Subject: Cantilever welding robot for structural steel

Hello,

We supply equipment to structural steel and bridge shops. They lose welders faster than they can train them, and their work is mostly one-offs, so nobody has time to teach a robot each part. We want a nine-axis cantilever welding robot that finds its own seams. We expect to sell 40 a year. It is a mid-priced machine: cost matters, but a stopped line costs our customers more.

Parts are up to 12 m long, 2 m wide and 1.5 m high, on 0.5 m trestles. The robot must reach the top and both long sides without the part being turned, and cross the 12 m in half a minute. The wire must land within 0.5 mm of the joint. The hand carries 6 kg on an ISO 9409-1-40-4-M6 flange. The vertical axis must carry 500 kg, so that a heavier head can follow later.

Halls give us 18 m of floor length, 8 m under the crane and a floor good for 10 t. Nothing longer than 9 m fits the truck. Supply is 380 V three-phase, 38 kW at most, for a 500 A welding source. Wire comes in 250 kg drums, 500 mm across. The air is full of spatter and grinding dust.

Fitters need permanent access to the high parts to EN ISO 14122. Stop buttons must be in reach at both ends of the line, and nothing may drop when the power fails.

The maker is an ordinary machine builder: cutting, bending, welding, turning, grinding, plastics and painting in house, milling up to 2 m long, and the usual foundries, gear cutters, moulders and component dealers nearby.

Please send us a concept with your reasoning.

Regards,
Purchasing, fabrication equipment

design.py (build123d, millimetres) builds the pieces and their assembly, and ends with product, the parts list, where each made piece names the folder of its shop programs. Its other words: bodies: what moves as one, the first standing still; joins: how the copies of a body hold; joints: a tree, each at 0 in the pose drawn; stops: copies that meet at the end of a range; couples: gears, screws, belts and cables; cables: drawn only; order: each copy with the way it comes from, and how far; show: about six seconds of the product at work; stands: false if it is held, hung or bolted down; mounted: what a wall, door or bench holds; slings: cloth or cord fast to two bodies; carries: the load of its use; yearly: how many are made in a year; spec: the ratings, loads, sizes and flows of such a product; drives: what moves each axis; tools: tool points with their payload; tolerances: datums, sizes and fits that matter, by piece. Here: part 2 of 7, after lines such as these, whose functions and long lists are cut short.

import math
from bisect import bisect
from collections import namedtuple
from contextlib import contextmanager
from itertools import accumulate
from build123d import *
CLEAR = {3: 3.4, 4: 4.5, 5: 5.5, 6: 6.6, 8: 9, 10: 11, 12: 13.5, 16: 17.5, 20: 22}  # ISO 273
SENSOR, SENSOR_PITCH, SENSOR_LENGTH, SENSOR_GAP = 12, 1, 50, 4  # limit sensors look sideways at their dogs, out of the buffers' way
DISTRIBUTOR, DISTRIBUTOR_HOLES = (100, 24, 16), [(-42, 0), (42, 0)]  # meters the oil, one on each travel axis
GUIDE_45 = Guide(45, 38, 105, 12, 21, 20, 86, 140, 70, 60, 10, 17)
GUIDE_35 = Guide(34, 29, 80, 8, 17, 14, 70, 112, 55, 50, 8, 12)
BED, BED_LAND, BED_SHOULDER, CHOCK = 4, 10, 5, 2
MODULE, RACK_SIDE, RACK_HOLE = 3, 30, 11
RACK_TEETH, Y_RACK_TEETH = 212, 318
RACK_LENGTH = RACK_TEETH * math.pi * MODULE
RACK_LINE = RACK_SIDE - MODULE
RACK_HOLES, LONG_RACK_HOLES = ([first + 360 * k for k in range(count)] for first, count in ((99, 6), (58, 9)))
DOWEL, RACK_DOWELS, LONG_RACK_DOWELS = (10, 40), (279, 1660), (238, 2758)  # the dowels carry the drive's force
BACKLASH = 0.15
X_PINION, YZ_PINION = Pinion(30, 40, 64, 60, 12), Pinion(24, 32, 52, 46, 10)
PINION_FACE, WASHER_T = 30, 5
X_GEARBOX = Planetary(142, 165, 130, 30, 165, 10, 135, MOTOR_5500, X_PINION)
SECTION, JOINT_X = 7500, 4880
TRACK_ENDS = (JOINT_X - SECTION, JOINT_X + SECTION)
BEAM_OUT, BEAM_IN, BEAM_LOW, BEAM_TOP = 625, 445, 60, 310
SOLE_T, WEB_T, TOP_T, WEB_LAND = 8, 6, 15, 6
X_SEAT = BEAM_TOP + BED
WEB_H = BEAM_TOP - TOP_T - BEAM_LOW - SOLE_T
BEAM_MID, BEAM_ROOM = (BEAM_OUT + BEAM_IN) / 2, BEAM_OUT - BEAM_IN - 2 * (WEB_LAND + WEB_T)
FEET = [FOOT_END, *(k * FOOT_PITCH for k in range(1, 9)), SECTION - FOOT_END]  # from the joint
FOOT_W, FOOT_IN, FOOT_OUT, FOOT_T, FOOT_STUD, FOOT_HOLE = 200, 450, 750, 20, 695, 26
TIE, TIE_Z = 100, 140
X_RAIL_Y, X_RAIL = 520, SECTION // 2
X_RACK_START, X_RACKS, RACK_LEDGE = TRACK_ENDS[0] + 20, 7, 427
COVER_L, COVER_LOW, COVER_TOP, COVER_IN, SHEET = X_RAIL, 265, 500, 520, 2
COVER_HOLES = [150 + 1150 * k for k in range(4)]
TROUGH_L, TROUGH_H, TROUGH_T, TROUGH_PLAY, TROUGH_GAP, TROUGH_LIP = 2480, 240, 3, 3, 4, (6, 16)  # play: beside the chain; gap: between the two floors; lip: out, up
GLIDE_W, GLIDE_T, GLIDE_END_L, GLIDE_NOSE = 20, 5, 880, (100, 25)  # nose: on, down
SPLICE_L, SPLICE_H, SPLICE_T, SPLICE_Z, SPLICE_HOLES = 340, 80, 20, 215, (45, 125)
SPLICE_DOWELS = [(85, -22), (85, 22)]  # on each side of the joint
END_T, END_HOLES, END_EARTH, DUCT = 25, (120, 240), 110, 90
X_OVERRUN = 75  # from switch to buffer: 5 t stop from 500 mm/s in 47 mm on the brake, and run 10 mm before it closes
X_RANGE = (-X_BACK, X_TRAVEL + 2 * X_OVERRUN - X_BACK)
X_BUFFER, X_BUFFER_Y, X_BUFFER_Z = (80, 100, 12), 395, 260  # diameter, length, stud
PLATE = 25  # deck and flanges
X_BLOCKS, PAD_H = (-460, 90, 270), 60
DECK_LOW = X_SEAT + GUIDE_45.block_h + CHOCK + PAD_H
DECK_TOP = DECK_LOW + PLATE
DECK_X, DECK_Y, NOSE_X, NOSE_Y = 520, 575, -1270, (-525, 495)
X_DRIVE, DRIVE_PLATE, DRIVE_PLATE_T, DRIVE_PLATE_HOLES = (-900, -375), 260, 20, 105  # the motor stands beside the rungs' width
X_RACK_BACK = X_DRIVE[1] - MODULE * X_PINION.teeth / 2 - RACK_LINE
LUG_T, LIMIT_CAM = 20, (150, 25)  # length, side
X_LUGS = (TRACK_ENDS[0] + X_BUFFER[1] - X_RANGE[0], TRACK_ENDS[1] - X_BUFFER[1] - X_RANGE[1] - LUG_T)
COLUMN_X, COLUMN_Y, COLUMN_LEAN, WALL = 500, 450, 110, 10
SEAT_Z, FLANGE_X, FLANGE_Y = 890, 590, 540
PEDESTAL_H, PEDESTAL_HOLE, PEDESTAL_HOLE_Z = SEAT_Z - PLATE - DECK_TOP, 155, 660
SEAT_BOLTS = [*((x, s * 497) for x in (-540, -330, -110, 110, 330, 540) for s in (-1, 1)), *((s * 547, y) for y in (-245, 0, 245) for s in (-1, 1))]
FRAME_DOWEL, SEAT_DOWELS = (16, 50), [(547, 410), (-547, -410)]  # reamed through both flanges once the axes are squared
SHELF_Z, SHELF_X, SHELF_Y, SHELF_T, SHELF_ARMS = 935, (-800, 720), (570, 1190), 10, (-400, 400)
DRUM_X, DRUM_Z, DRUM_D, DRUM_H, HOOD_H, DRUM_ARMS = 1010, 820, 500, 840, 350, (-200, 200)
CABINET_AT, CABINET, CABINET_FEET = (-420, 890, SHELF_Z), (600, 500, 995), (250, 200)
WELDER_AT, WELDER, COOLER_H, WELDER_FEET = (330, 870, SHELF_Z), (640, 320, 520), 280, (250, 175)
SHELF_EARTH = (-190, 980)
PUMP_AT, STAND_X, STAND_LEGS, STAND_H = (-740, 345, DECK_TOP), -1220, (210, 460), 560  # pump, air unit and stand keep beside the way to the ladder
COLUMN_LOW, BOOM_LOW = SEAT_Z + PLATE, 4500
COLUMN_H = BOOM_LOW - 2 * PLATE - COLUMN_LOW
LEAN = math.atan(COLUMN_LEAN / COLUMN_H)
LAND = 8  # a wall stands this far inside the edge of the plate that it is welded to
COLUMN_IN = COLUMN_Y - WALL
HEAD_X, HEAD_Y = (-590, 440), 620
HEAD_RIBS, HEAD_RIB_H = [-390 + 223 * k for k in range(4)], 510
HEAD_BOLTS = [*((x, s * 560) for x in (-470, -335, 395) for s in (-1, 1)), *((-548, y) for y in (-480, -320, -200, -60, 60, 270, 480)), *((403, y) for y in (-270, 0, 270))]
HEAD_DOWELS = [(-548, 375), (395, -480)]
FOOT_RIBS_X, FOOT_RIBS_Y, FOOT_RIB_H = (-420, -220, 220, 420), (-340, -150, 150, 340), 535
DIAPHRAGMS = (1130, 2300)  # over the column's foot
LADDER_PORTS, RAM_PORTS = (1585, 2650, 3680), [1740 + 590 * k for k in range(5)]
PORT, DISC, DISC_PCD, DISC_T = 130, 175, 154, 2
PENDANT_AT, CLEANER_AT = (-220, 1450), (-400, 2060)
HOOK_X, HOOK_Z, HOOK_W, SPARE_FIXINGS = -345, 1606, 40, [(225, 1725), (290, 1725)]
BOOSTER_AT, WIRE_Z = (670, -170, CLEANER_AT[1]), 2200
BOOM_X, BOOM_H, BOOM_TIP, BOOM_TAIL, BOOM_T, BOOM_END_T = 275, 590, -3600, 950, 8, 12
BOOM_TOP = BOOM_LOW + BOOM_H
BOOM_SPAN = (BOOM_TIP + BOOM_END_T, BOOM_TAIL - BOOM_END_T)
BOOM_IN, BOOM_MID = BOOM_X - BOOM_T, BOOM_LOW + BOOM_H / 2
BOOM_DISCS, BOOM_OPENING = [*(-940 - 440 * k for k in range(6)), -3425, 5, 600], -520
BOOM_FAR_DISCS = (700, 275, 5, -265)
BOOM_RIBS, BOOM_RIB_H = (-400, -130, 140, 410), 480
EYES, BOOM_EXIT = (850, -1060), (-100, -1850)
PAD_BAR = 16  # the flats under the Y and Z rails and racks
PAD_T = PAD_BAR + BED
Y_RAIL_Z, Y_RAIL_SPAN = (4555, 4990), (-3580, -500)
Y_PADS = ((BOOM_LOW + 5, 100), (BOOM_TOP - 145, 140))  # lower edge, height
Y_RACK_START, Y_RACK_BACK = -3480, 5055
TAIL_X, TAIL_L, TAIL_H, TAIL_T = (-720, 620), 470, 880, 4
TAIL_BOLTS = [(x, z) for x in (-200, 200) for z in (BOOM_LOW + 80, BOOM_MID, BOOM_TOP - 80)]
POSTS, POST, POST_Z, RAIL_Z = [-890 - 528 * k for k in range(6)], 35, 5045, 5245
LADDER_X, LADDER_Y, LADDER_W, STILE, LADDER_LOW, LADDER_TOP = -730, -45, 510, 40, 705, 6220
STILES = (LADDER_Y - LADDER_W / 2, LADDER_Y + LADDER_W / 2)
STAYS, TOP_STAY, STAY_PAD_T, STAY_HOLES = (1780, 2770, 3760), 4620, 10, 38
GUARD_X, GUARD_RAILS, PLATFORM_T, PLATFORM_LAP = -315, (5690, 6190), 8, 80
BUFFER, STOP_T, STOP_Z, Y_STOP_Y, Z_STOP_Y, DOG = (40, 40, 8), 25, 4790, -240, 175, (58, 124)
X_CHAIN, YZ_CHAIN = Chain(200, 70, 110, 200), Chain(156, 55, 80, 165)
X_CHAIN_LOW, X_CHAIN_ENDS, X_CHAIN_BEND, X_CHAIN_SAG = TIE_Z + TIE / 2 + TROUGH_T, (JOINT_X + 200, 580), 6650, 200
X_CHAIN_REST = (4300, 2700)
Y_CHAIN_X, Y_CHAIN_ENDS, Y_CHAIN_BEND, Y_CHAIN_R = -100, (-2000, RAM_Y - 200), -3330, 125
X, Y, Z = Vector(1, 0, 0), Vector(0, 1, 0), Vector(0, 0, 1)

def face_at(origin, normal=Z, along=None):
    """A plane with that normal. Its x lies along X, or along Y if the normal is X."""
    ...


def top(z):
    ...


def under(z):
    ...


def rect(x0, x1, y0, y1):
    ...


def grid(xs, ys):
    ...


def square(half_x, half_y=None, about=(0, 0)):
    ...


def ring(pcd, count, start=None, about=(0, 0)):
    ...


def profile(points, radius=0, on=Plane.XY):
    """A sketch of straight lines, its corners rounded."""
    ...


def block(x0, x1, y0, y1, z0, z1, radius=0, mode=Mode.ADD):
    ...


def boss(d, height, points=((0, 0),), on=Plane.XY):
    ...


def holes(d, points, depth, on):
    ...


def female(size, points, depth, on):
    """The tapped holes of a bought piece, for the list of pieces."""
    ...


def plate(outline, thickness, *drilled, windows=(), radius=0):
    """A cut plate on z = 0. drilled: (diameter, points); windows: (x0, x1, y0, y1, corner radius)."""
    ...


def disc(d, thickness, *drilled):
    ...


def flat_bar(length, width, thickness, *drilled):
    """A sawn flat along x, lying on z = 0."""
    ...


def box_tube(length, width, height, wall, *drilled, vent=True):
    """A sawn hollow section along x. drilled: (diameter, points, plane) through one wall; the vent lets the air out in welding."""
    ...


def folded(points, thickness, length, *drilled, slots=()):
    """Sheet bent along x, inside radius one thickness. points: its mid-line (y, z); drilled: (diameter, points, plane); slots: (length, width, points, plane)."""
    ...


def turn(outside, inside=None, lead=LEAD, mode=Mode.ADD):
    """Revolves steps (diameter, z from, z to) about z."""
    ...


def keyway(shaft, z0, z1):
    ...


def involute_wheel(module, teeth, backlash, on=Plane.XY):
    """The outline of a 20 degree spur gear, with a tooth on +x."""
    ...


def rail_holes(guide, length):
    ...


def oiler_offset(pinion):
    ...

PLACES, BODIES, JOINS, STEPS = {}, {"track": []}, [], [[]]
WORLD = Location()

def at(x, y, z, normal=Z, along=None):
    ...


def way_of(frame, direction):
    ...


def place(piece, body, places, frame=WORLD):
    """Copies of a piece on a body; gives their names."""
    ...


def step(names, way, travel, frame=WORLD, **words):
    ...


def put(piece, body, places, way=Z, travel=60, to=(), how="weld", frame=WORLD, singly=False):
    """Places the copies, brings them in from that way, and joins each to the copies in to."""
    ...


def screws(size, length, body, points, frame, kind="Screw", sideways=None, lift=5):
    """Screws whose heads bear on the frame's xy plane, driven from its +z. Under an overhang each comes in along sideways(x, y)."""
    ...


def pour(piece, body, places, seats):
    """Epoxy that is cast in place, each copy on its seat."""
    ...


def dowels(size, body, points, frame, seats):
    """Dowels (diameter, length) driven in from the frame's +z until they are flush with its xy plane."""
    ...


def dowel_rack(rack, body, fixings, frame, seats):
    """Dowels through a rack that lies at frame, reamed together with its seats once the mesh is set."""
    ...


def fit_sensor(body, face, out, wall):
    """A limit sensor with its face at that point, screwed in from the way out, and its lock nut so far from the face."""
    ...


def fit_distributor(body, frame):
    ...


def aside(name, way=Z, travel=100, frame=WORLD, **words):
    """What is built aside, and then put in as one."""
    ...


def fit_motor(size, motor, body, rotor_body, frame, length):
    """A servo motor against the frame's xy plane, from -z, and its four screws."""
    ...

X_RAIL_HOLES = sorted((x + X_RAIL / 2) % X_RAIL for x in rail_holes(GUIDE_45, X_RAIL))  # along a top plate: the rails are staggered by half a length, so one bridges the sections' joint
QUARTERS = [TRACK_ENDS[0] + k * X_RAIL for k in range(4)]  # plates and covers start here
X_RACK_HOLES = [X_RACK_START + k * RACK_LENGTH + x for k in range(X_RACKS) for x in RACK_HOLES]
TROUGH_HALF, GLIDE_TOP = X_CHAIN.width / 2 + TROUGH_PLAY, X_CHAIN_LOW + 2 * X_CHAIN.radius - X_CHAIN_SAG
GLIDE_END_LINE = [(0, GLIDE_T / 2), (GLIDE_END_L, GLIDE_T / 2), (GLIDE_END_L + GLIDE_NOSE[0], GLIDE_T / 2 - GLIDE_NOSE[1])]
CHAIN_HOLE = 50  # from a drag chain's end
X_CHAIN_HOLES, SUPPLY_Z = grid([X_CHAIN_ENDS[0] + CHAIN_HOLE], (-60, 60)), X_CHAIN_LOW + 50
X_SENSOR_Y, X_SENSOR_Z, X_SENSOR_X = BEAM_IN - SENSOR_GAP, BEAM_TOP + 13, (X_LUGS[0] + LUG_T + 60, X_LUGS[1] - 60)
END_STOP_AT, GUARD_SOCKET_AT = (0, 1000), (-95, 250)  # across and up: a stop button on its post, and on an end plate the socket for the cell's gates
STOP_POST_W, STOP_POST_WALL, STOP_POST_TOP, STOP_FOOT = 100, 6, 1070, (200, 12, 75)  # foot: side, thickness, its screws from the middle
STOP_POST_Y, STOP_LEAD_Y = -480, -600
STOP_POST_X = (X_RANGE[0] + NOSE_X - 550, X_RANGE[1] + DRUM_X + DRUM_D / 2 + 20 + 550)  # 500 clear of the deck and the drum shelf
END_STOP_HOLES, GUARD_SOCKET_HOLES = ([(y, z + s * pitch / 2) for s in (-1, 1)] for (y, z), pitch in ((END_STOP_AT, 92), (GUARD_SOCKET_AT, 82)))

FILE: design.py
def make_glide_rail_end():
    """It reaches over the chain's fixed end almost to the bend's nearest place, and its nose leads the upper run on."""
    return folded(GLIDE_END_LINE, GLIDE_T, GLIDE_W)


def rack(count, fixings, dowels):
    """Teeth toward +y; each end lies in the middle of a gap. Only the teeth are hardened, so the dowel holes can be reamed again in place."""
    pitch, slope = math.pi * MODULE, math.tan(math.radians(20))
    half, root = (pitch / 2 - BACKLASH) / 2, RACK_LINE - 1.25 * MODULE
    tooth = [(-half - 1.25 * MODULE * slope, root), (MODULE * slope - half, RACK_SIDE), (half - MODULE * slope, RACK_SIDE), (half + 1.25 * MODULE * slope, root)]
    teeth = [((k + 0.5) * pitch + x, y) for k in range(count) for x, y in tooth]
    return plate([(0, 0), (0, root), *teeth, (count * pitch, root), (count * pitch, 0)], RACK_SIDE, (CLEAR[8], grid(fixings, [RACK_HOLE])), (DOWEL[0], grid(dowels, [RACK_HOLE])))


def make_rack():
    return rack(RACK_TEETH, RACK_HOLES, RACK_DOWELS)


def make_long_rack():
    return rack(Y_RACK_TEETH, LONG_RACK_HOLES, LONG_RACK_DOWELS)


def make_levelling_foot():
    """A chemical anchor through a floor pad; the track stands between two nuts on it. It runs on into the hall's floor."""
    with BuildPart() as foot:
        turn([(100, 0, 10), (20, 10, 185)], lead=1)
    return foot.part


def make_stop_box():
    with BuildPart() as box:
        block(-25, 25, -54, 54, 0, 4, 5)
        block(-36, 36, -36, 36, 0, 55, 6)
        turn([(28, 55, 70), (40, 70, 85)], lead=2)
        holes(CLEAR[6], [(y - END_STOP_AT[0], z - END_STOP_AT[1]) for y, z in END_STOP_HOLES], 4, top(4))
    return box.part


def make_guard_socket():
    with BuildPart() as socket:
        block(-22, 22, -48, 48, 0, 4, 4)
        block(-22, 22, -33, 33, 4, 55, 6)
        boss(28, 30, on=top(55))
        holes(CLEAR[6], [(y - GUARD_SOCKET_AT[0], z - GUARD_SOCKET_AT[1]) for y, z in GUARD_SOCKET_HOLES], 4, top(4))
    return socket.part


def chain_path(corners, radius, pitch):
    """The pins along a run that bends once through half a turn. corners: the fixed end, the start of the bend, then the points where the moving run lies parallel to the fixed one."""
    start, bend, *rest = [Vector(*p) for p in corners]
    heading = (bend - start).normalized()
    across = Z.cross(heading) * radius
    back = [bend + 2 * across, *rest]
    path = Wire([Edge.make_line(start, bend), Edge.make_three_point_arc(bend, bend + across + heading * radius, back[0]), *(Edge.make_spline([a, b], [-heading, -heading]) for a, b in zip(back, back[1:]))])
    count = round(path.length / pitch)
    return [(path.position_at(k / count), Z.cross(path.tangent_at(k / count))) for k in range(count + 1)]


def make_drag_chain(chain, corners, radius, holes_across, moving_side):
    """Side bands and crossbars in the xy plane. Each end link has a floor with two holes; moving_side is 1 if that end's floor is inside the bend."""
    pins, h, w, band = chain_path(corners, radius, chain.pitch), chain.height / 2, chain.width / 2, 12
    links = [lambda t, s, a=a, b=b: a[0] + (b[0] - a[0]) * t + (a[1] + (b[1] - a[1]) * t) * s for a, b in zip(pins, pins[1:])]
    polygon = lambda points: Wire.make_polygon(points, close=True)
    edge = lambda side: [p for link in links for p in (link(0, side * (h - 7)), link(0.08, side * h), link(0.92, side * h))] + [links[-1](1, side * (h - 7))]
    side_band = Face(polygon([*edge(1), *edge(-1)[::-1]]), [polygon([link(t, s * 6) for t, s in ((0.3, -1), (0.7, -1), (0.7, 1), (0.3, 1))]) for link in links])
    bar = lambda link, side, t0, t1, inset: Solid.extrude(Pos(0, 0, band / 2 - w) * Face(polygon([link(t0, side * (h - inset)), link(t1, side * (h - inset)), link(t1, side * (h - 6)), link(t0, side * (h - 6))])), Z * (2 * w - band))
    with BuildPart() as part:
        add([Solid.extrude(Pos(0, 0, z) * side_band, Z * band) for z in (-w, w - band)]
            + [bar(link, side, 0.25, 0.75, 1) for link in links[1:-1] for side in (-1, 1)]
            + [bar(links[0], -1, 0.08, 0.92, 0), bar(links[-1], moving_side, 0.08, 0.92, 0)])
        for (pin, left), onward, side in ((pins[0], 1, -1), (pins[-1], -1, moving_side)):
            heading = left.cross(Z) * onward
            holes(CLEAR[5], [(-holes_across, 0), (holes_across, 0)], 8, Plane(pin + heading * CHAIN_HOLE + left * side * (h - 7), x_dir=Z, z_dir=-side * left))
    return part.part


def x_chain_run():
    low, high = X_CHAIN.height / 2, X_CHAIN.height / 2 + 2 * X_CHAIN.radius
    run = [*grid(X_CHAIN_REST, [high - X_CHAIN_SAG]), (X_CHAIN_ENDS[1] + 120, high), (X_CHAIN_ENDS[1], high)]
    return X_CHAIN, [(X_CHAIN_ENDS[0], low), (X_CHAIN_BEND, low), *run], X_CHAIN.radius


def lay_beam(x0, outward, side, lids):
    """One box beam of a section, each plate butt-welded from two lengths. Gives its inner webs."""
    def halves(pieces, frame, to=((), ())):
        first, second = (put(piece, "track", Pos(x0 + k * X_RAIL, 0, 0) * frame, to=to[k])[0] for k, piece in enumerate(pieces))
        JOINS.append([first, second, "weld"])
        return first, second

    half_at = lambda s: (s < X_RAIL) == (outward < 0)
    soles = halves(["Beam sole"] * 2, at(0, side * BEAM_MID, BEAM_LOW))
    inner, outer = (halves(["Beam web"] * 2, at(0, side * (BEAM_MID + s * (BEAM_ROOM + WEB_T) / 2) + WEB_T / 2, BEAM_LOW + SOLE_T, -Y), [[sole] for sole in soles]) for s in (-1, 1))
    put("Beam cap", "track", at(JOINT_X + outward * SECTION - TOP_T * (outward > 0), side * BEAM_MID, BEAM_LOW + SOLE_T, X), outward * X, to=[inner[outward > 0], outer[outward > 0]])
    walls = put("Beam diaphragm", "track", [at(JOINT_X + outward * s - WEB_T / 2, side * BEAM_MID, BEAM_LOW + SOLE_T, X) for s in FEET], Z, WEB_H + 10)
    JOINS.extend([wall, webs[half_at(s)], "weld"] for s, wall in zip(FEET, walls) for webs in (inner, outer))
    tops = halves(lids, at(0, 0, BEAM_TOP - TOP_T), list(zip(inner, outer)))
    if side > 0:
        edge = X_SENSOR_X[0] + X_RANGE[0] + X_OVERRUN - LIMIT_CAM[0] if outward < 0 else X_SENSOR_X[1] + X_RANGE[1] - X_OVERRUN
        put("Limit cam", "track", at(edge, BEAM_IN + LIMIT_CAM[1] / 2, BEAM_TOP), to=[tops[outward > 0]])
    turned = Rot(0, 0, 90 - 90 * side)
    feet = put("Foot plate", "track", [Pos(JOINT_X + outward * s, side * FOOT_STUD, BEAM_LOW - FOOT_T) * turned for s in FEET], side * Y, 300)
    spots = [Pos(JOINT_X + outward * s, 0, BEAM_LOW) * turned * at(55 * side - 5, BEAM_OUT, 0, X) for s in FEET]
    ribs = put("Low foot rib", "track", spots[0], side * Y) + put("Foot rib", "track", spots[1:], side * Y)
    for s, foot, rib in zip(FEET, feet, ribs):
        JOINS.extend([[foot, soles[half_at(s)], "weld"], [rib, foot, "weld"], [rib, outer[half_at(s)], "weld"]])
    put("Splice pad", "track", at(JOINT_X + 5 * outward, side * (BEAM_OUT - WEB_LAND), SPLICE_Z, side * Y, outward * X), side * Y, to=[outer[outward < 0]])
    return [inner[half_at(s)] for s in FEET]


def lay_trough(outward, ties):
    """A section's chain trough, from the joint outward. Each side gets its glide rail on the bench, and is set to a gauge on the cross ties."""
    railed, laid = 2 if outward < 0 else 1, {-1: [], 1: []}
    for k, side in grid(range(SECTION // TROUGH_L), (-1, 1)):
        middle, rail_y = JOINT_X + outward * (k + 0.5) * TROUGH_L, side * (TROUGH_HALF - GLIDE_W / 2)
        spot = at(middle - side * TROUGH_L / 2, 0, TIE_Z + TIE / 2, Z, side * X)
        if k < railed:
            with aside(f"trough side {len(PLACES.get('Chain trough', [])) + 1}", Z, TROUGH_H + 10):
                trough = put("Chain trough", "track", spot)
                if outward < 0:
                    put("Glide rail", "track", at(middle - TROUGH_L / 2, rail_y, GLIDE_TOP - GLIDE_T), -side * Y, 120, to=trough)
                else:
                    put("Glide rail end", "track", at(JOINT_X, rail_y + GLIDE_W / 2, GLIDE_TOP - GLIDE_T, Z, -Y), -side * Y, 120, to=trough)
                    put("Weld nut M5", "track", at(*X_CHAIN_HOLES[side > 0], TIE_Z + TIE / 2, -Z), -Z, 20, to=trough)
        else:
            trough = put("Chain trough", "track", spot, Z, TROUGH_H + 10)
        JOINS.extend([*trough, seat, "weld"] for seat in laid[side] + [tie for tie, s in zip(ties, FEET) if s // TROUGH_L == k])
        laid[side] = trough


def lay_section(name, x0, outward, rack_tops):
    """One welded section, from x0 toward +x; outward is the way from the joint to its free end."""
    with aside(name, Z, 200):
        front = lay_beam(x0, outward, -1, rack_tops)
        ties = put("Cross tie", "track", [at(JOINT_X + outward * s, -BEAM_IN - WEB_LAND, TIE_Z, Z, Y) for s in FEET], Y)
        with aside(f"{name}, rear beam", Y, 50):
            rear = lay_beam(x0, outward, 1, ["Rear beam top"] * 2)
        JOINS.extend([tie, web, "weld"] for webs in (front, rear) for tie, web in zip(ties, webs))
        lay_trough(outward, ties)


RACK_TOPS = [f"Rack beam top {letter}" for letter in "ABCD"]
STUDS = [(JOINT_X + outward * s, side * FOOT_STUD) for outward in (-1, 1) for s in FEET for side in (-1, 1)]
put("Levelling foot", "track", [Pos(*p) for p in STUDS])
put("Nut M20", "track", [at(*p, BEAM_LOW - FOOT_T, -Z) for p in STUDS], Z, 170)
lay_section("left section", TRACK_ENDS[0], -1, RACK_TOPS[:2])
lay_section("right section", JOINT_X, 1, RACK_TOPS[2:])
put("Nut M20", "track", [Pos(*p, BEAM_LOW) for p in STUDS], Z, 130)
for k, side in enumerate((-1, 1)):
    splice = at(JOINT_X - SPLICE_L / 2, side * (BEAM_OUT - WEB_LAND + SPLICE_T), SPLICE_Z, side * Y)
    strap = put("Splice plate", "track", splice, Z, 200)
    screws(12, 35, "track", [(SPLICE_L / 2 + s * x, 0) for x in SPLICE_HOLES for s in (-1, 1)], splice * Pos(0, 0, SPLICE_T))
    for s, pad in ((-1, k + 1), (1, k + 3)):
        dowels(DOWEL, "track", [(SPLICE_L / 2 + s * x, z) for x, z in SPLICE_DOWELS], splice * Pos(0, 0, SPLICE_T), [*strap, f"Splice pad-{pad}"])
pour("X rail bed", "track", [at(x0 + X_RAIL, -X_RAIL_Y, BEAM_TOP, Z, -X) for x0 in QUARTERS], [f"{name}-1" for name in RACK_TOPS])
pour("X rail bed", "track", [at(x0, X_RAIL_Y, BEAM_TOP) for x0 in QUARTERS], [f"Rear beam top-{k + 1}" for k in range(4)])
for x0 in QUARTERS[1:]:
    put("X rail", "track", [at(x0 - X_RAIL / 2, side * X_RAIL_Y, X_SEAT) for side in (-1, 1)])
put("X end rail", "track", [at(end - outward * X_RAIL / 2, side * X_RAIL_Y, X_SEAT, Z, outward * X) for end, outward in zip(TRACK_ENDS, (-1, 1)) for side in (-1, 1)])
screws(12, 40, "track", grid([x0 + x for x0 in QUARTERS for x in X_RAIL_HOLES], (-X_RAIL_Y, X_RAIL_Y)), Pos(0, 0, X_SEAT + GUIDE_45.grip))
X_RACK = [put("Rack", "track", at(X_RACK_START + k * RACK_LENGTH, X_RACK_BACK, BEAM_TOP))[0] for k in range(X_RACKS)]
screws(8, 45, "track", grid(X_RACK_HOLES, [X_RACK_BACK + RACK_HOLE]), Pos(0, 0, BEAM_TOP + RACK_SIDE))
for name, spot in zip(X_RACK, PLACES["Rack"]):
    dowel_rack(name, "track", RACK_DOWELS, spot, [f"{RACK_TOPS[bisect(QUARTERS, spot.position.X + x) - 1]}-1" for x in RACK_DOWELS])
for x in X_BLOCKS[::-1]:
    put("X guide block", "carriage", [at(x, side * X_RAIL_Y, X_SEAT) for side in (-1, 1)], -X, x - TRACK_ENDS[0] + GUIDE_45.block_l)
for name, end, outward in zip(("Supply end plate", "Chain end plate"), TRACK_ENDS, (-1, 1)):
    frame = at(end, 0, 0, outward * X, outward * Y)
    put(name, "track", frame, outward * X)
    screws(12, 40, "track", grid((-BEAM_MID, BEAM_MID), END_HOLES), frame * Pos(0, 0, END_T))
    put("Earth stud", "track", frame * Pos(0, END_EARTH, END_T), outward * X, 20)
    put("X buffer", "track", at(end, X_BUFFER_Y, X_BUFFER_Z, -outward * X), -outward * X, 20)
    x = STOP_POST_X[outward > 0]
    with aside(f"stop post by the {name.lower()}"):
        foot = put("Stop post foot", "track", Pos(x, STOP_POST_Y, 0))
        put("Stop post", "track", at(x, STOP_POST_Y, STOP_FOOT[1], -X, Z), to=foot)
    put("Floor screw", "track", [Pos(x + u, STOP_POST_Y + v, STOP_FOOT[1]) for u, v in square(STOP_FOOT[2])], travel=20)
    frame = at(x, STOP_POST_Y - STOP_POST_W / 2, 0, -Y)
    put("Stop button box", "track", Pos(*END_STOP_AT), frame=frame)
    screws(6, 16, "track", END_STOP_HOLES, frame * Pos(0, 0, 4))
put("Duct grommet", "track", at(TRACK_ENDS[0] - END_T, 0, SUPPLY_Z, -X), -X, 40, to=["Supply end plate-1"], how="press")
put("Guard socket", "track", Pos(*GUARD_SOCKET_AT, END_T), frame=PLACES["Supply end plate"][0])
screws(6, 16, "track", GUARD_SOCKET_HOLES, PLACES["Supply end plate"][0] * Pos(0, 0, END_T + 4))


# ================================================================ pinions and their drives
def pinion_steps(pinion):
    return [(MODULE * (pinion.teeth + 2), 0, PINION_FACE), (pinion.hub, PINION_FACE, pinion.length)], [(pinion.bore, 0, pinion.length)]


def pinion_of(pinion):
    """The flanks stay as hobbed and hardened, not ground."""
    with BuildPart() as part:
        turn(*pinion_steps(pinion))
        with BuildPart(mode=Mode.INTERSECT):
            extrude(involute_wheel(MODULE, pinion.teeth, BACKLASH), PINION_FACE, dir=Z)
            boss(pinion.hub, pinion.length)
        keyway(pinion.bore, 0, pinion.length)
    return part.part


def make_x_pinion():
    return pinion_of(X_PINION)


def make_pinion():
    return pinion_of(YZ_PINION)


def make_x_pinion_washer():
    return disc(X_PINION.bore + 16, WASHER_T, (CLEAR[X_PINION.screw], [(0, 0)]))


def make_pinion_washer():
    return disc(YZ_PINION.bore + 14, WASHER_T, (CLEAR[YZ_PINION.screw], [(0, 0)]))


def gearbox_threads(box):
    return female(box.screw, ring(box.pcd, 4), 22, top(0)) + female(box.motor.screw, ring(box.motor.pcd, 4), 26, under(-box.length))


def fit_travel_drive(axis, box, size, body, frame, rack_way, rack_start, rack_along, travel):
    """Reducer, motor and pinion, built aside. The reducer's flange lies on the frame's xy plane; the pinion is turned so that a tooth faces a gap of the rack."""
    own, pitch = "X pinion" if box is X_GEARBOX else "Pinion", math.pi * MODULE
    toward, along = (Vector(way_of(frame.inverse(), v)) for v in (rack_way, rack_along))
    past_gap = (frame.position.dot(rack_along) - rack_start) % pitch
    angle = math.degrees(math.atan2(toward.Y, toward.X) - past_gap / (MODULE * box.pinion.teeth / 2) * toward.cross(along).Z)
    shaft = frame * Rot(0, 0, angle)
    with aside(f"{axis} drive", -Z, travel, frame):
        parts = place(f"{axis} reducer case", body, frame) + place(f"{axis} reducer output", f"{axis} pinion", shaft) + place(f"{axis} reducer input", f"{axis} rotor", frame)
        step(parts, Z, 0)
        fit_motor(size, box.motor, body, f"{axis} rotor", frame * Pos(0, 0, -box.length), 40 if box is X_GEARBOX else 30)
        put(own, f"{axis} pinion", Location(under(box.reach)), Z, box.pinion.length + 5, frame=shaft)
        put(f"{own} washer", f"{axis} pinion", Pos(0, 0, box.reach), frame=shaft, travel=20)
        screws(box.pinion.screw, 25, f"{axis} pinion", [(0, 0)], shaft * Pos(0, 0, box.reach + WASHER_T))


# ================================================================ X carriage
X_BLOCK_HOLES = [p for x in X_BLOCKS for s in (-1, 1) for p in square(GUIDE_45.holes / 2, about=(x, s * X_RAIL_Y))]
PUMP_HOLES, AIR_AT = square(110, 75, PUMP_AT[:2]), (-965, 360, DECK_TOP)
AIR_HOLES = [(AIR_AT[0], AIR_AT[1] + s * 90) for s in (-1, 1)]
SHELF_DUCT, SHELF_DUCT_D, WELDER_DUCT, TUBE = (-300, 860), 160, (-60, 860), (60, 40)
PEDESTAL_PORTS, PEDESTAL_WINDOW, PEDESTAL_WINDOW_Z = (340, 280), (140, 100, 20), DECK_TOP + 170  # the holes' places in faces and sides
X_DISTRIBUTOR, X_OIL_HOLE, X_OILER = (-560, 0), (-720, 70), (0, oiler_offset(X_PINION))
X_LUG_LOW, X_GUSSET_Y, LEG_WALL, DRUM_STOPS = X_BUFFER_Z - 50, X_BUFFER_Y + 5, 5, (45, 135, 225, 315)
X_CHAIN_SEAT = X_CHAIN_LOW + 2 * X_CHAIN.radius
RIB_T = 12


def make_deck():
    """The holes for the drive plate's screws are 3 oversize, to set the pinion's mesh."""
    outline = [(DECK_X, -DECK_Y), (DECK_X, DECK_Y), (-DECK_X, DECK_Y), (-DECK_X, NOSE_Y[1]), (NOSE_X, NOSE_Y[1]), (NOSE_X, NOSE_Y[0]), (-DECK_X, NOSE_Y[0]), (-DECK_X, -DECK_Y)]
    well = (X_DRIVE[0] - 78, X_DRIVE[0] + 78, X_DRIVE[1] - 78, X_DRIVE[1] + 78, 10)
    return plate(outline, PLATE, (CLEAR[10], X_BLOCK_HOLES), (19, square(DRIVE_PLATE_HOLES, about=X_DRIVE)), (8, PUMP_HOLES), (6, AIR_HOLES + [(X_DISTRIBUTOR[0], x) for x, _ in DISTRIBUTOR_HOLES]), (26, [X_OIL_HOLE]), windows=[(-380, 380, -330, 220, 60), well], radius=15)


def make_block_pad():
    return flat_bar(120, 90, PAD_H, (CLEAR[10], square(GUIDE_45.holes / 2, about=(60, 0))))


def make_block_chock():
    """Injected between block and pad while the carriage stands level on jacks, so that all six blocks bear evenly."""
    return plate(rect(-50, 50, -GUIDE_45.block_w / 2, GUIDE_45.block_w / 2), CHOCK, (CLEAR[10], square(GUIDE_45.holes / 2)))


def make_x_stop_lug():
    return plate(rect(X_BUFFER_Y - 55, X_BUFFER_Y + 42, X_LUG_LOW, DECK_LOW), LUG_T)


def make_x_stop_gusset():
    return plate([(0, X_LUG_LOW), (40, X_LUG_LOW), (200, DECK_LOW - 20), (200, DECK_LOW), (0, DECK_LOW)], LUG_T, (SENSOR, [(X_LUGS[1] - X_SENSOR_X[1], X_SENSOR_Z)]))


def make_x_drive_plate():
    half = DRIVE_PLATE / 2
    return plate(rect(-half, half, -half, half), DRIVE_PLATE_T, (X_GEARBOX.pilot + 1, [(0, 0)]), (CLEAR[10], ring(X_GEARBOX.pcd, 4)), (16, square(DRIVE_PLATE_HOLES)), (8, [X_OILER]), radius=10)


def make_pedestal_face():
    return plate(rect(-COLUMN_X, COLUMN_X, 0, PEDESTAL_H), WALL, (PEDESTAL_HOLE, grid((-PEDESTAL_PORTS[0], PEDESTAL_PORTS[0]), [PEDESTAL_HOLE_Z - DECK_TOP])), windows=[(-70, 70, 15, 65, 24)])


def make_pedestal_side():
    (width, height, radius), middle = PEDESTAL_WINDOW, PEDESTAL_WINDOW_Z - DECK_TOP
    return plate(rect(-COLUMN_IN, COLUMN_IN, 0, PEDESTAL_H), WALL, (PEDESTAL_HOLE, grid((-PEDESTAL_PORTS[1], PEDESTAL_PORTS[1]), [PEDESTAL_HOLE_Z - DECK_TOP])), windows=[(-width / 2, width / 2, middle - height / 2, middle + height / 2, radius)])

def seat_flange(hole):
    return plate(rect(-FLANGE_X, FLANGE_X, -FLANGE_Y, FLANGE_Y), PLATE, (hole, SEAT_BOLTS), (FRAME_DOWEL[0], SEAT_DOWELS), windows=[(-440, 440, -390, 390, 80)], radius=10)


def make_pedestal_flange():
    return seat_flange(20)


def make_shelf_arm():
    high, notch = SHELF_Z - SHELF_T - TUBE[1], SEAT_Z - PLATE - 20
    return plate([(COLUMN_Y, 560), (COLUMN_Y + 60, 560), (680, 760), (SHELF_Y[1] - 10, high - 60), (SHELF_Y[1] - 10, high), (SHELF_Y[0], high), (SHELF_Y[0], notch), (COLUMN_Y, notch)], RIB_T, (40, [(560, 760)]))


def make_shelf_tube():
    return box_tube(SHELF_X[1] - SHELF_X[0], *TUBE, 3, vent=False)


def make_equipment_shelf():
    return plate(rect(*SHELF_X, *SHELF_Y), SHELF_T, (10, square(*CABINET_FEET, CABINET_AT[:2])), (8, [*square(*WELDER_FEET, WELDER_AT[:2]), SHELF_EARTH]), (SHELF_DUCT_D, [SHELF_DUCT]), (80, [WELDER_DUCT]), radius=15)


def make_drum_arm():
    end, high = DRUM_X + DRUM_D / 2, DRUM_Z - WALL
    return plate([(COLUMN_X, 555), (880, 555), (920, high - 70), (end, high - 60), (end, high), (COLUMN_X, high)], RIB_T)


def make_drum_shelf():
    reach = DRUM_D / 2 + 20
    return plate(rect(DRUM_X - reach - 120, DRUM_X + reach, -reach, reach), WALL, radius=60)


def make_drum_stop():
    """Keeps the drum from sliding when the carriage brakes."""
    return plate([(0, 0), (60, 0), (25, 70), (10, 70), (0, 45)], WALL)


def make_x_chain_seat():
    half = DRUM_ARMS[1] - RIB_T / 2
    return plate(rect(X_CHAIN_ENDS[1] - 60, X_CHAIN_ENDS[1] + 100, -half, half), WALL, (5, grid([X_CHAIN_ENDS[1] + CHAIN_HOLE], (-60, 60))))


def make_stand_leg():
    return box_tube(STAND_H, STILE, STILE, LEG_WALL, (5, [(STAND_H - 80, 0)], top(STILE / 2)), (5, [(STAND_H - 60, 0), (STAND_H - 240, 0)], face_at((0, STILE / 2, 0), Y)), vent=False)


def make_stand_rail():
    return box_tube(STAND_LEGS[1] - STAND_LEGS[0] - STILE, STILE, STILE, 3)


def make_hose_plate():
    return plate(rect(STAND_LEGS[0] - 18, STAND_LEGS[1] + 18, -75, 75), 3, (CLEAR[5], grid(STAND_LEGS, [0])), (30, grid([STAND_LEGS[0] + 20 + 42 * k for k in range(6)], (-38, 38))), radius=6)


def make_terminal_box():
    """Its back lies on z = 0; the screws pass through the back wall only."""
    with BuildPart() as box:
        block(-120, 120, -45, 45, 0, 170, 6)
        holes(CLEAR[5], [(-90, 0), (90, 0)], 170, top(170))
        holes(14, [(-90, 0), (90, 0)], 164, top(170))
    return box.part


def make_pump():
    with BuildPart() as pump:
        block(-125, 125, -90, 90, 0, 8, 10)
        block(-95, 95, -80, 80, 8, 120, 14)
        boss(210, 190, on=face_at((0, -95, 225), Y))
        block(-60, 60, -50, 50, 110, 350, 8)
        for y in range(-80, 90, 20):
            boss(222, 6, on=face_at((0, y, 225), Y))
        holes(CLEAR[8], square(110, 75), 8, top(8))
    return pump.part


def make_air_unit():
    with BuildPart() as unit:
        block(-30, 30, -105, 105, 0, 5, 6)
        block(-22, 22, -70, 70, 5, 260, 6)
        block(-40, 40, -75, 75, 160, 250, 10)
        boss(62, 150, [(0, -38), (0, 38)], top(250))
        boss(54, 25, on=face_at((-40, 0, 205), -X))
        holes(CLEAR[6], [(0, -90), (0, 90)], 5, top(5))
    return unit.part


with aside("X carriage", Z, 400):
    deck = put("Deck", "carriage", at(0, 0, DECK_LOW))
    pads = put("Block pad", "carriage", [at(x - 60, s * X_RAIL_Y, DECK_LOW - PAD_H) for x in X_BLOCKS for s in (-1, 1)], -Z, to=deck)
    lugs = put("X stop lug", "carriage", [at(x, 0, 0, X) for x in X_LUGS], -Z, to=deck)
    for lug, spot in zip(lugs, (at(X_LUGS[0] + LUG_T, X_GUSSET_Y + LUG_T, 0, -Y), at(X_LUGS[1], X_GUSSET_Y, 0, Y, -X))):
        put("X stop gusset", "carriage", spot, -Z, to=[*deck, lug])
    sides = put("Pedestal side", "carriage", [at(x, 0, DECK_TOP, X) for x in (-COLUMN_X, COLUMN_X - WALL)], to=deck)
    faces = put("Pedestal face", "carriage", [at(0, y, DECK_TOP, -Y) for y in (-COLUMN_IN, COLUMN_Y)], to=deck + sides)
    put("Pedestal flange", "carriage", at(0, 0, SEAT_Z - PLATE), to=sides + faces)
    arms = put("Shelf arm", "carriage", [at(x - RIB_T / 2, 0, 0, X) for x in SHELF_ARMS], Y, 150, to=faces[1:])
    tubes = put("Shelf tube", "carriage", [at(SHELF_X[0], y, SHELF_Z - SHELF_T - TUBE[1] / 2) for y in (SHELF_Y[0] + 45, SHELF_Y[1] - 55)], to=arms)
    shelf = put("Equipment shelf", "carriage", at(0, 0, SHELF_Z - SHELF_T), to=tubes)
    put("Shelf grommet", "carriage", Pos(*WELDER_DUCT, SHELF_Z), travel=20, to=shelf, how="press")
    for s, side in zip((-1, 1), sides):
        put("Window grommet", "carriage", at(s * (COLUMN_X - WALL), 0, PEDESTAL_WINDOW_Z, -s * X), -s * X, 20, [side], "press")
    put("Pedestal grommet", "carriage", [at(WALL - COLUMN_X, s * PEDESTAL_PORTS[1], PEDESTAL_HOLE_Z, X) for s in (-1, 1)], X, 20, sides[:1], "press")
    put("Pedestal grommet", "carriage", [at(s * PEDESTAL_PORTS[0], COLUMN_IN, PEDESTAL_HOLE_Z, -Y) for s in (-1, 1)], -Y, 20, faces[1:], "press")
    arms = put("Drum arm", "carriage", [at(0, y + RIB_T / 2, 0, -Y) for y in DRUM_ARMS], X, 150, to=sides[1:])
    put("X chain seat", "carriage", at(0, 0, X_CHAIN_SEAT - WALL), -Z, to=arms)
    shelf = put("Drum shelf", "carriage", at(0, 0, DRUM_Z - WALL), to=arms)
    put("Drum stop", "carriage", [Pos(DRUM_X, 0, DRUM_Z) * Rot(0, 0, angle) * at(DRUM_D / 2 + 7, WALL / 2, 0, -Y) for angle in DRUM_STOPS], to=shelf)
    legs = put("Stand leg", "carriage", [at(STAND_X, y, DECK_TOP, -X, Z) for y in STAND_LEGS], to=deck)
    put("Stand rail", "carriage", [at(STAND_X, STAND_LEGS[0] + STILE / 2, DECK_TOP + z, Z, Y) for z in (190, STAND_H - 30)], -X, to=legs)
    for x in X_SENSOR_X:
        fit_sensor("carriage", (x, X_SENSOR_Y, X_SENSOR_Z), -Y, X_SENSOR_Y - X_GUSSET_Y)
    put("X drive plate", "carriage", at(*X_DRIVE, DECK_LOW - DRIVE_PLATE_T), -Z)
    put("Drive plate washer", "carriage", [Pos(*p, DECK_TOP) for p in square(DRIVE_PLATE_HOLES, about=X_DRIVE)])
    screws(16, 45, "carriage", square(DRIVE_PLATE_HOLES, about=X_DRIVE), Pos(0, 0, DECK_TOP + 3))
    X_FRAME = at(*X_DRIVE, DECK_LOW, -Z)
    fit_travel_drive("X", X_GEARBOX, "5.5 kW", "carriage", X_FRAME, -Y, X_RACK_START, X, 200)
    screws(10, 35, "carriage", ring(X_GEARBOX.pcd, 4), X_FRAME * Pos(0, 0, DRIVE_PLATE_T))
    put("Long felt oiler", "carriage", at(X_DRIVE[0], X_DRIVE[1] + X_OILER[1], DECK_LOW - DRIVE_PLATE_T, -Z), -Z, 50)
    fit_distributor("carriage", at(*X_DISTRIBUTOR, DECK_LOW, -Z, Y))
pour("Block chock", "carriage", [Pos(x, s * X_RAIL_Y, X_SEAT + GUIDE_45.block_h) for x in X_BLOCKS for s in (-1, 1)], pads)
screws(10, 100, "carriage", X_BLOCK_HOLES, Pos(0, 0, DECK_TOP), sideways=lambda x, y: Y * math.copysign(800, y), lift=15)
put("Earth stud", "carriage", at(*SHELF_EARTH, SHELF_Z - SHELF_T, -Z), -Z, 20)
put("Lubrication pump", "carriage", Pos(PUMP_AT))
screws(8, 25, "carriage", PUMP_HOLES, Pos(0, 0, DECK_TOP + 8))
put("Air unit", "carriage", Pos(AIR_AT))
screws(6, 16, "carriage", AIR_HOLES, Pos(0, 0, DECK_TOP + 5))
hose_plate = at(STAND_X - STILE / 2 - 3, 0, DECK_TOP + STAND_H - 80, X)
put("Hose plate", "carriage", hose_plate, -X)
screws(5, 8, "carriage", grid(STAND_LEGS, [0]), hose_plate * Location(under(0)), "Button screw")
terminal_box = at(STAND_X, STAND_LEGS[1] + STILE / 2, DECK_TOP + STAND_H - 150, Y, Z)
put("Terminal box", "carriage", terminal_box, Y)
screws(5, 12, "carriage", [(-90, 0), (90, 0)], terminal_box * Pos(0, 0, 6))
step(place("X drag chain", "carriage", at(0, 0, X_CHAIN_LOW, -Y)), Z, 0, in_place="threaded")  # each drag chain is unrolled into its place
screws(5, 16, "track", X_CHAIN_HOLES, Pos(0, 0, X_CHAIN_LOW + 6))
screws(5, 16, "carriage", grid([X_CHAIN_ENDS[1] + CHAIN_HOLE], (-60, 60)), Pos(0, 0, X_CHAIN_SEAT + 6), sideways=lambda x, y: X * 600, lift=70)
for side in (-1, 1):
    covers = [Pos(JOINT_X, 0, 0) * Rot(0, 0, 90 - 90 * side) * Pos(k * COVER_L - SECTION, 0, 0) for k in range(2 * SECTION // COVER_L)]
    for first in (0, 1):
        put("Track cover", "track", covers[first::2], side * Y, 130)
    screws(6, 12, "track", grid([x0 + x for x0 in QUARTERS for x in COVER_HOLES], [0]), at(0, side * (BEAM_OUT + SHEET), BEAM_TOP - TOP_T / 2, side * Y), "Button screw")


# ================================================================ column
DISC_HOLES = ring(DISC_PCD, 3, 90)
SLOPE_GAP = WALL * math.tan(LEAN)
SLOPE_L = COLUMN_H / math.cos(LEAN) - SLOPE_GAP
CRADLE_T, CRADLE_MID, PENDANT_PEG = 3, -74, 26
CRADLE_LINE = [(-CRADLE_T / 2, 260), (-CRADLE_T / 2, 175), (CRADLE_MID + 32, 132), (CRADLE_MID + 32, 0), (CRADLE_MID - 32, 0), (CRADLE_MID - 32, 40)]
PENDANT_FOOT = (PENDANT_AT[0], CRADLE_MID - COLUMN_Y, PENDANT_AT[1] - 150 + CRADLE_T / 2)
CRADLE_HOLES = [(-50, 210), (50, 210)]
CLEANER_X = 620
CLEANER_HOLES = [(CLEANER_X + s * 85, CLEANER_AT[0]) for s in (-1, 1)]
BOOSTER_HOLES = square(55, 47, BOOSTER_AT[:2])
HOOK_LINE, HOOK_HOLES = [(-CRADLE_T / 2, 125), (-CRADLE_T / 2, 0), (-175, 0), (-175, 35)], [(0, 60), (0, 110)]


def ports(centres):
    """Hand holes, each with the threads for its cover."""
    return (PORT, centres), (6, [(x + u, y + v) for x, y in centres for u, v in DISC_HOLES])


def ram_wall_x(z):
    return COLUMN_X - COLUMN_LEAN * (z - COLUMN_LOW) / COLUMN_H


def column_face(*drilled, windows=()):
    return plate([(-COLUMN_X, 0), (COLUMN_X, 0), (COLUMN_X - COLUMN_LEAN, COLUMN_H), (-COLUMN_X, COLUMN_H)], WALL, *drilled, windows=windows)


def make_column_front():
    fixings = [*((PENDANT_AT[0] + x, PENDANT_AT[1] - 150 + z) for x, z in CRADLE_HOLES), *((HOOK_X, HOOK_Z + z) for _, z in HOOK_HOLES), *SPARE_FIXINGS]
    return column_face((6, [(x, z - COLUMN_LOW) for x, z in fixings]), windows=[(-115, 45, 15, 120, 8)])


def make_column_back():
    return column_face()


def make_column_ladder_wall():
    stays = [(y + s * STAY_HOLES, z - COLUMN_LOW) for y in STILES for z in STAYS for s in (-1, 1)]
    return plate(rect(-COLUMN_IN, COLUMN_IN, 0, COLUMN_H), WALL, *ports([(LADDER_Y, z - COLUMN_LOW) for z in LADDER_PORTS]), (8, stays), (40, [(-170, 1885 - COLUMN_LOW)]))


CONDUIT_HOLE = (BOOSTER_AT[1], WIRE_Z - COLUMN_LOW)


def make_column_ram_wall():
    return plate(rect(-COLUMN_IN, COLUMN_IN, 0, SLOPE_L), WALL, *ports([(0, z - COLUMN_LOW) for z in RAM_PORTS]), (50, [CONDUIT_HOLE]))


def diaphragm(height):
    reach = round(ram_wall_x(COLUMN_LOW + height + BOOM_T) - WALL - 0.06, 1)
    return plate(rect(WALL - COLUMN_X, reach, -COLUMN_IN, COLUMN_IN), BOOM_T, windows=[(-370, reach - 120, -320, 320, 150)])


def make_lower_diaphragm():
    return diaphragm(DIAPHRAGMS[0])


def make_upper_diaphragm():
    return diaphragm(DIAPHRAGMS[1])


def make_column_foot_flange():
    return seat_flange(CLEAR[20])


def head_flange(hole, window):
    return plate(rect(*HEAD_X, -HEAD_Y, HEAD_Y), PLATE, (hole, HEAD_BOLTS), (FRAME_DOWEL[0], HEAD_DOWELS), windows=[window], radius=10)


def make_column_head_flange():
    return head_flange(20, (-300, 260, -340, 340, 80))


def make_foot_gusset():
    return plate([(0, 0), (82, 0), (82, 70), (15, FOOT_RIB_H), (0, FOOT_RIB_H)], RIB_T)


def make_leaning_foot_gusset():
    back = FOOT_RIB_H * math.tan(LEAN)
    return plate([(0, 0), (82, 0), (82, 70), (15 - back, FOOT_RIB_H), (-back, FOOT_RIB_H)], RIB_T)


def make_head_gusset():
    reach = HEAD_Y - COLUMN_Y - LAND
    return plate([(0, 0), (reach, 0), (reach, -110), (35, -HEAD_RIB_H), (0, -HEAD_RIB_H)], RIB_T, (70, [(82, -80)]))


def make_cleaner_bracket():
    wall = math.ceil(10 * ram_wall_x(CLEANER_AT[1] - LUG_T)) / 10
    return plate(rect(wall, 760, -COLUMN_IN, BOOSTER_AT[1] + 70), LUG_T, (8, CLEANER_HOLES), (6, BOOSTER_HOLES))


def make_hole_cover():
    return disc(DISC, DISC_T, (CLEAR[6], DISC_HOLES))


def make_pendant_cradle():
    return folded(CRADLE_LINE, CRADLE_T, 150, (CLEAR[6], [(75 + x, z) for x, z in CRADLE_HOLES], face_at((0, -CRADLE_T, 0), -Y)), (PENDANT_PEG + 4, [(75, CRADLE_MID)], top(CRADLE_T / 2)))


def make_cable_hook():
    return folded(HOOK_LINE, CRADLE_T, HOOK_W, (CLEAR[6], [(HOOK_W / 2, z) for _, z in HOOK_HOLES], face_at((0, -CRADLE_T, 0), -Y)))


def make_wire_booster():
    """It pulls the wire from the drum and pushes it on toward -x with a set force; the feeder on the arm sets the speed."""
    axis = WIRE_Z - BOOSTER_AT[2]
    with BuildPart() as booster:
        block(-70, 70, -56, 56, 0, 10, 8)
        block(-70, 70, -38, 38, 10, axis + 45, 10)
        boss(26, 170, on=face_at((-85, 0, axis), X))
        holes(CLEAR[6], [(x - BOOSTER_AT[0], y - BOOSTER_AT[1]) for x, y in BOOSTER_HOLES], 10, top(10))
    return booster.part


def make_pendant():
    """It stands on z = 0 with its screen toward -y, its stop button on top and the peg for its holder below."""
    with BuildPart() as pendant:
        extrude(profile(rect(-95, 95, 0, 300), 25, Plane.XZ), 27, both=True)
        extrude(profile(rect(-70, 70, 80, 270), 6, Plane.XZ.offset(25)), 3, mode=Mode.SUBTRACT)
        boss(PENDANT_PEG, 15, on=top(-15))
        boss(22, 14, [(30, 0)], top(298))
        boss(42, 16, [(30, 0)], top(312))
    return pendant.part


def make_torch_cleaner():
    with BuildPart() as cleaner:
        block(-100, 100, -50, 50, 0, 10, 8)
        block(-70, 0, -45, 45, 10, 330, 8)
        block(-70, 70, -55, 55, 110, 290, 14)
        block(40, 135, -48, 48, 120, 270, 14)
        block(-60, 110, -60, 60, 295, 345, 10)
        boss(100, 50, [(10, 0)], top(345))
        holes(28, [(10, 0)], 70, top(395))
        holes(CLEAR[8], [(-85, 0), (85, 0)], 10, top(10))
    return cleaner.part


def cover_ports(body, frames):
    for frame in frames:
        put("Hole cover", body, WORLD, travel=20, frame=frame)
        screws(6, 10, body, DISC_HOLES, frame * Pos(0, 0, DISC_T), "Button screw")


SLOPE = at(COLUMN_X, 0, COLUMN_LOW, (math.cos(LEAN), 0, math.sin(LEAN))) * Pos(0, SLOPE_GAP, 0)
with aside("column"):
    back = put("Column back", "carriage", at(0, COLUMN_Y, COLUMN_LOW, -Y))
    floors = [put(name, "carriage", at(0, 0, COLUMN_LOW + z), -Y, to=back)[0] for name, z in zip(("Lower diaphragm", "Upper diaphragm"), DIAPHRAGMS)]
    plumb = put("Column ladder wall", "carriage", at(-COLUMN_X, 0, COLUMN_LOW, X), -X, to=back + floors)
    leaning = put("Column ram wall", "carriage", SLOPE * Pos(0, 0, -WALL), X, to=back + floors)
    front = put("Column front", "carriage", at(0, -COLUMN_IN, COLUMN_LOW, -Y), -Y, to=plumb + leaning)
    foot = put("Column foot flange", "carriage", at(0, 0, SEAT_Z), -Z, to=back + front + plumb + leaning)
    head = put("Column head flange", "carriage", at(0, 0, COLUMN_LOW + COLUMN_H), to=back + front + plumb + leaning)
    for s, wall in ((-1, front), (1, back)):
        put("Foot gusset", "carriage", [at(x - s * RIB_T / 2, s * COLUMN_Y, COLUMN_LOW, s * X, s * Y) for x in FOOT_RIBS_X], s * Y, to=wall + foot)
        put("Head gusset", "carriage", [at(x - s * RIB_T / 2, s * COLUMN_Y, COLUMN_LOW + COLUMN_H, s * X, s * Y) for x in HEAD_RIBS], s * Y, to=wall + head)
    put("Foot gusset", "carriage", [at(-COLUMN_X, y - RIB_T / 2, COLUMN_LOW, Y, -X) for y in FOOT_RIBS_Y], -X, to=plumb + foot)
    put("Leaning foot gusset", "carriage", [at(COLUMN_X, y + RIB_T / 2, COLUMN_LOW, -Y) for y in FOOT_RIBS_Y[::3]], X, to=leaning + foot)
    put("Cleaner bracket", "carriage", at(0, 0, CLEANER_AT[1] - LUG_T), X, to=leaning)
screws(20, 50, "carriage", SEAT_BOLTS, Pos(0, 0, COLUMN_LOW), "Bolt", lambda x, y: Y * math.copysign(800, y) if abs(y) > COLUMN_Y else X * math.copysign(800, x), 130)  # in above the X motor, the shelf and the hose stand
dowels(FRAME_DOWEL, "carriage", SEAT_DOWELS, Pos(0, 0, COLUMN_LOW), [*foot, "Pedestal flange-1"])
cover_ports("carriage", [at(-COLUMN_X, LADDER_Y, z, -X, -Y) for z in LADDER_PORTS] + [SLOPE * Pos(0, z - COLUMN_LOW, 0) for z in RAM_PORTS])
put("Torch cleaner", "carriage", Pos(CLEANER_X, *CLEANER_AT))
screws(8, 25, "carriage", CLEANER_HOLES, Pos(0, 0, CLEANER_AT[1] + 10))
put("Wire booster", "carriage", Pos(BOOSTER_AT))
screws(6, 25, "carriage", BOOSTER_HOLES, Pos(0, 0, BOOSTER_AT[2] + 10))
cradle = put("Pendant cradle", "carriage", Pos(PENDANT_AT[0] - 75, -COLUMN_Y, PENDANT_AT[1] - 150), -Y)
put("Column grommet", "carriage", Pos(*CONDUIT_HOLE), travel=20, to=leaning, how="press", frame=SLOPE)
screws(6, 12, "carriage", CRADLE_HOLES, at(PENDANT_AT[0], -COLUMN_Y - CRADLE_T, PENDANT_AT[1] - 150, -Y), "Button screw")
put("Teach pendant", "carriage", Pos(PENDANT_FOOT), to=cradle, how="rests")
put("Cable hook", "carriage", Pos(HOOK_X - HOOK_W / 2, -COLUMN_Y, HOOK_Z), -Y)
screws(6, 12, "carriage", HOOK_HOLES, at(HOOK_X, -COLUMN_Y - CRADLE_T, HOOK_Z, -Y), "Button screw")
screws(6, 10, "carriage", SPARE_FIXINGS, at(0, -COLUMN_Y, 0, -Y), "Button screw")


# ================================================================ boom
Y_RAIL_L = Y_RAIL_SPAN[1] - Y_RAIL_SPAN[0]
Y_RAIL_HOLES = [Y_RAIL_SPAN[0] + y for y in rail_holes(GUIDE_35, Y_RAIL_L)]
Y_RACK_HOLES = [Y_RACK_START + y for y in LONG_RACK_HOLES]
Y_PAD_L, POST_HOLES, BOOM_EXIT_D = 3100, 32, 150
PLATFORM_HOLES = [(PLATFORM_LAP / 2 - BOOM_X, LADDER_Y + s * 170) for s in (-1, 1)]
Y_CHAIN_HOLES = [(Y_CHAIN_X + s * 45, Y_CHAIN_ENDS[0] - CHAIN_HOLE) for s in (-1, 1)]
TAIL_LOW, TAIL_W = BOOM_TOP + 10 - TAIL_H, TAIL_X[1] - TAIL_X[0]
TAIL_LINE = [(TAIL_L - TAIL_T / 2, TAIL_H - 50), (TAIL_L - TAIL_T / 2, TAIL_H - TAIL_T / 2), (TAIL_T / 2, TAIL_H - TAIL_T / 2), (TAIL_T / 2, TAIL_T / 2), (TAIL_L - TAIL_T / 2, TAIL_T / 2), (TAIL_L - TAIL_T / 2, 50)]
TAIL_DOOR_X, TAIL_DOOR_Z, STRIP_END = (60, TAIL_W / 2, TAIL_W - 60), (30, TAIL_H - 30), 30
TAIL_DOOR_HOLES = grid(TAIL_DOOR_X, TAIL_DOOR_Z)


def make_boom_ladder_side():
    fixings = [(y + s * POST_HOLES, POST_Z - BOOM_LOW) for y in POSTS for s in (-1, 1)]
    stays = [(y + s * STAY_HOLES, TOP_STAY - BOOM_LOW) for y in STILES for s in (-1, 1)]
    return plate(rect(*BOOM_SPAN, 0, BOOM_H), BOOM_T, *ports(grid(BOOM_DISCS, [BOOM_H / 2])), (155, [(BOOM_OPENING, BOOM_H / 2)]), (8, fixings), (8, stays))


def make_boom_rail_side():
    return plate(rect(*BOOM_SPAN, 0, BOOM_H), BOOM_T, *ports(grid(BOOM_FAR_DISCS, [BOOM_H / 2])))


def make_boom_bottom():
    return plate(rect(-BOOM_IN, BOOM_IN, *BOOM_SPAN), BOOM_T, windows=[(-170, 170, -220, 220, 80)])


def make_boom_top():
    return plate(rect(-BOOM_IN, BOOM_IN, *BOOM_SPAN), BOOM_T, (BOOM_EXIT_D, [BOOM_EXIT]), (8, PLATFORM_HOLES), (5, Y_CHAIN_HOLES))


def make_boom_diaphragm():
    half = BOOM_H / 2 - BOOM_T
    return plate(rect(-BOOM_IN, BOOM_IN, -half, half), BOOM_T, windows=[(-180, 180, -190, 190, 120)])


def make_boom_tip_plate():
    ear, low, high = BOOM_X + PAD_T, Y_PADS[0][1] + 10, BOOM_H - Y_PADS[1][1] - 10
    return plate([(-BOOM_X, 0), (ear, 0), (ear, low), (BOOM_X, low), (BOOM_X, high), (ear, high), (ear, BOOM_H), (-BOOM_X, BOOM_H)], BOOM_END_T)


def make_boom_tail_plate():
    return plate(rect(-BOOM_X, BOOM_X, 0, BOOM_H), BOOM_END_T, (12, [(x, z - BOOM_LOW) for x, z in TAIL_BOLTS]), (200, [(0, BOOM_H / 2)]))


def make_boom_base_plate():
    return head_flange(CLEAR[20], (-190, 190, -240, 240, 80))


def boom_gusset(reach):
    return plate([(0, 0), (reach, 0), (reach, 40), (15, BOOM_RIB_H), (0, BOOM_RIB_H)], RIB_T)


def make_long_boom_gusset():
    return boom_gusset(235)


def make_short_boom_gusset():
    return boom_gusset(150)


def make_lifting_eye():
    with BuildPart() as eye:
        with BuildSketch():
            Rectangle(124, 22, align=(Align.CENTER, Align.MIN))
            with Locations((0, 22)):
                Circle(62)
            split(bisect_by=Plane.ZX)
        extrude(amount=LUG_T)
        holes(36, [(0, 40)], LUG_T, top(LUG_T))
    return eye.part


def y_pad(index, *drilled):
    low, height = Y_PADS[index]
    return flat_bar(Y_PAD_L, height, PAD_BAR, *((d, [(y - BOOM_SPAN[0], z - low - height / 2) for y in ys]) for d, ys, z in drilled))


def make_lower_y_pad():
    return y_pad(0, (8, Y_RAIL_HOLES, Y_RAIL_Z[0]))


def make_upper_y_pad():
    return y_pad(1, (8, Y_RAIL_HOLES, Y_RAIL_Z[1]), (8, Y_RACK_HOLES, Y_RACK_BACK + RACK_HOLE), (DOWEL[0], [Y_RACK_START + y for y in LONG_RACK_DOWELS], Y_RACK_BACK + RACK_HOLE))


def make_stop_dog():
    return plate(rect(0, DOG[0], -DOG[1] / 2, DOG[1] / 2), STOP_T)


def make_tail_box_shell():
    front, rear = face_at((0, 0, 0), -Y), face_at((0, TAIL_L - TAIL_T, 0), -Y)
    return folded(TAIL_LINE, TAIL_T, TAIL_W, (CLEAR[12], [(x - TAIL_X[0], z - TAIL_LOW) for x, z in TAIL_BOLTS], front), (200, [(-TAIL_X[0], BOOM_MID - TAIL_LOW)], front), (CLEAR[6], TAIL_DOOR_HOLES, rear))


def make_door_strip():
    """Gives the door's screws their length of thread."""
    return flat_bar(TAIL_W - 2 * STRIP_END, 30, 8, (6, [(x - STRIP_END, 0) for x in TAIL_DOOR_X]))


def make_tail_box_end():
    return plate(rect(0, TAIL_L, 0, TAIL_H), TAIL_T, radius=2 * TAIL_T)


def make_tail_box_door():
    return plate(rect(10, TAIL_W - 10, 12, TAIL_H - 12), SHEET, (CLEAR[6], TAIL_DOOR_HOLES), radius=8)


def make_rail_post():
    return box_tube(RAIL_Z - POST / 2 - POST_Z + 20, POST, POST, 2.5, vent=False)


def make_rail_post_pad():
    return flat_bar(90, 40, PAD_T, (CLEAR[8], [(45 + s * POST_HOLES, 0) for s in (-1, 1)]))


def make_boom_rail():
    return box_tube(POSTS[0] - POSTS[-1] + POST, POST, POST, 2.5, vent=False)
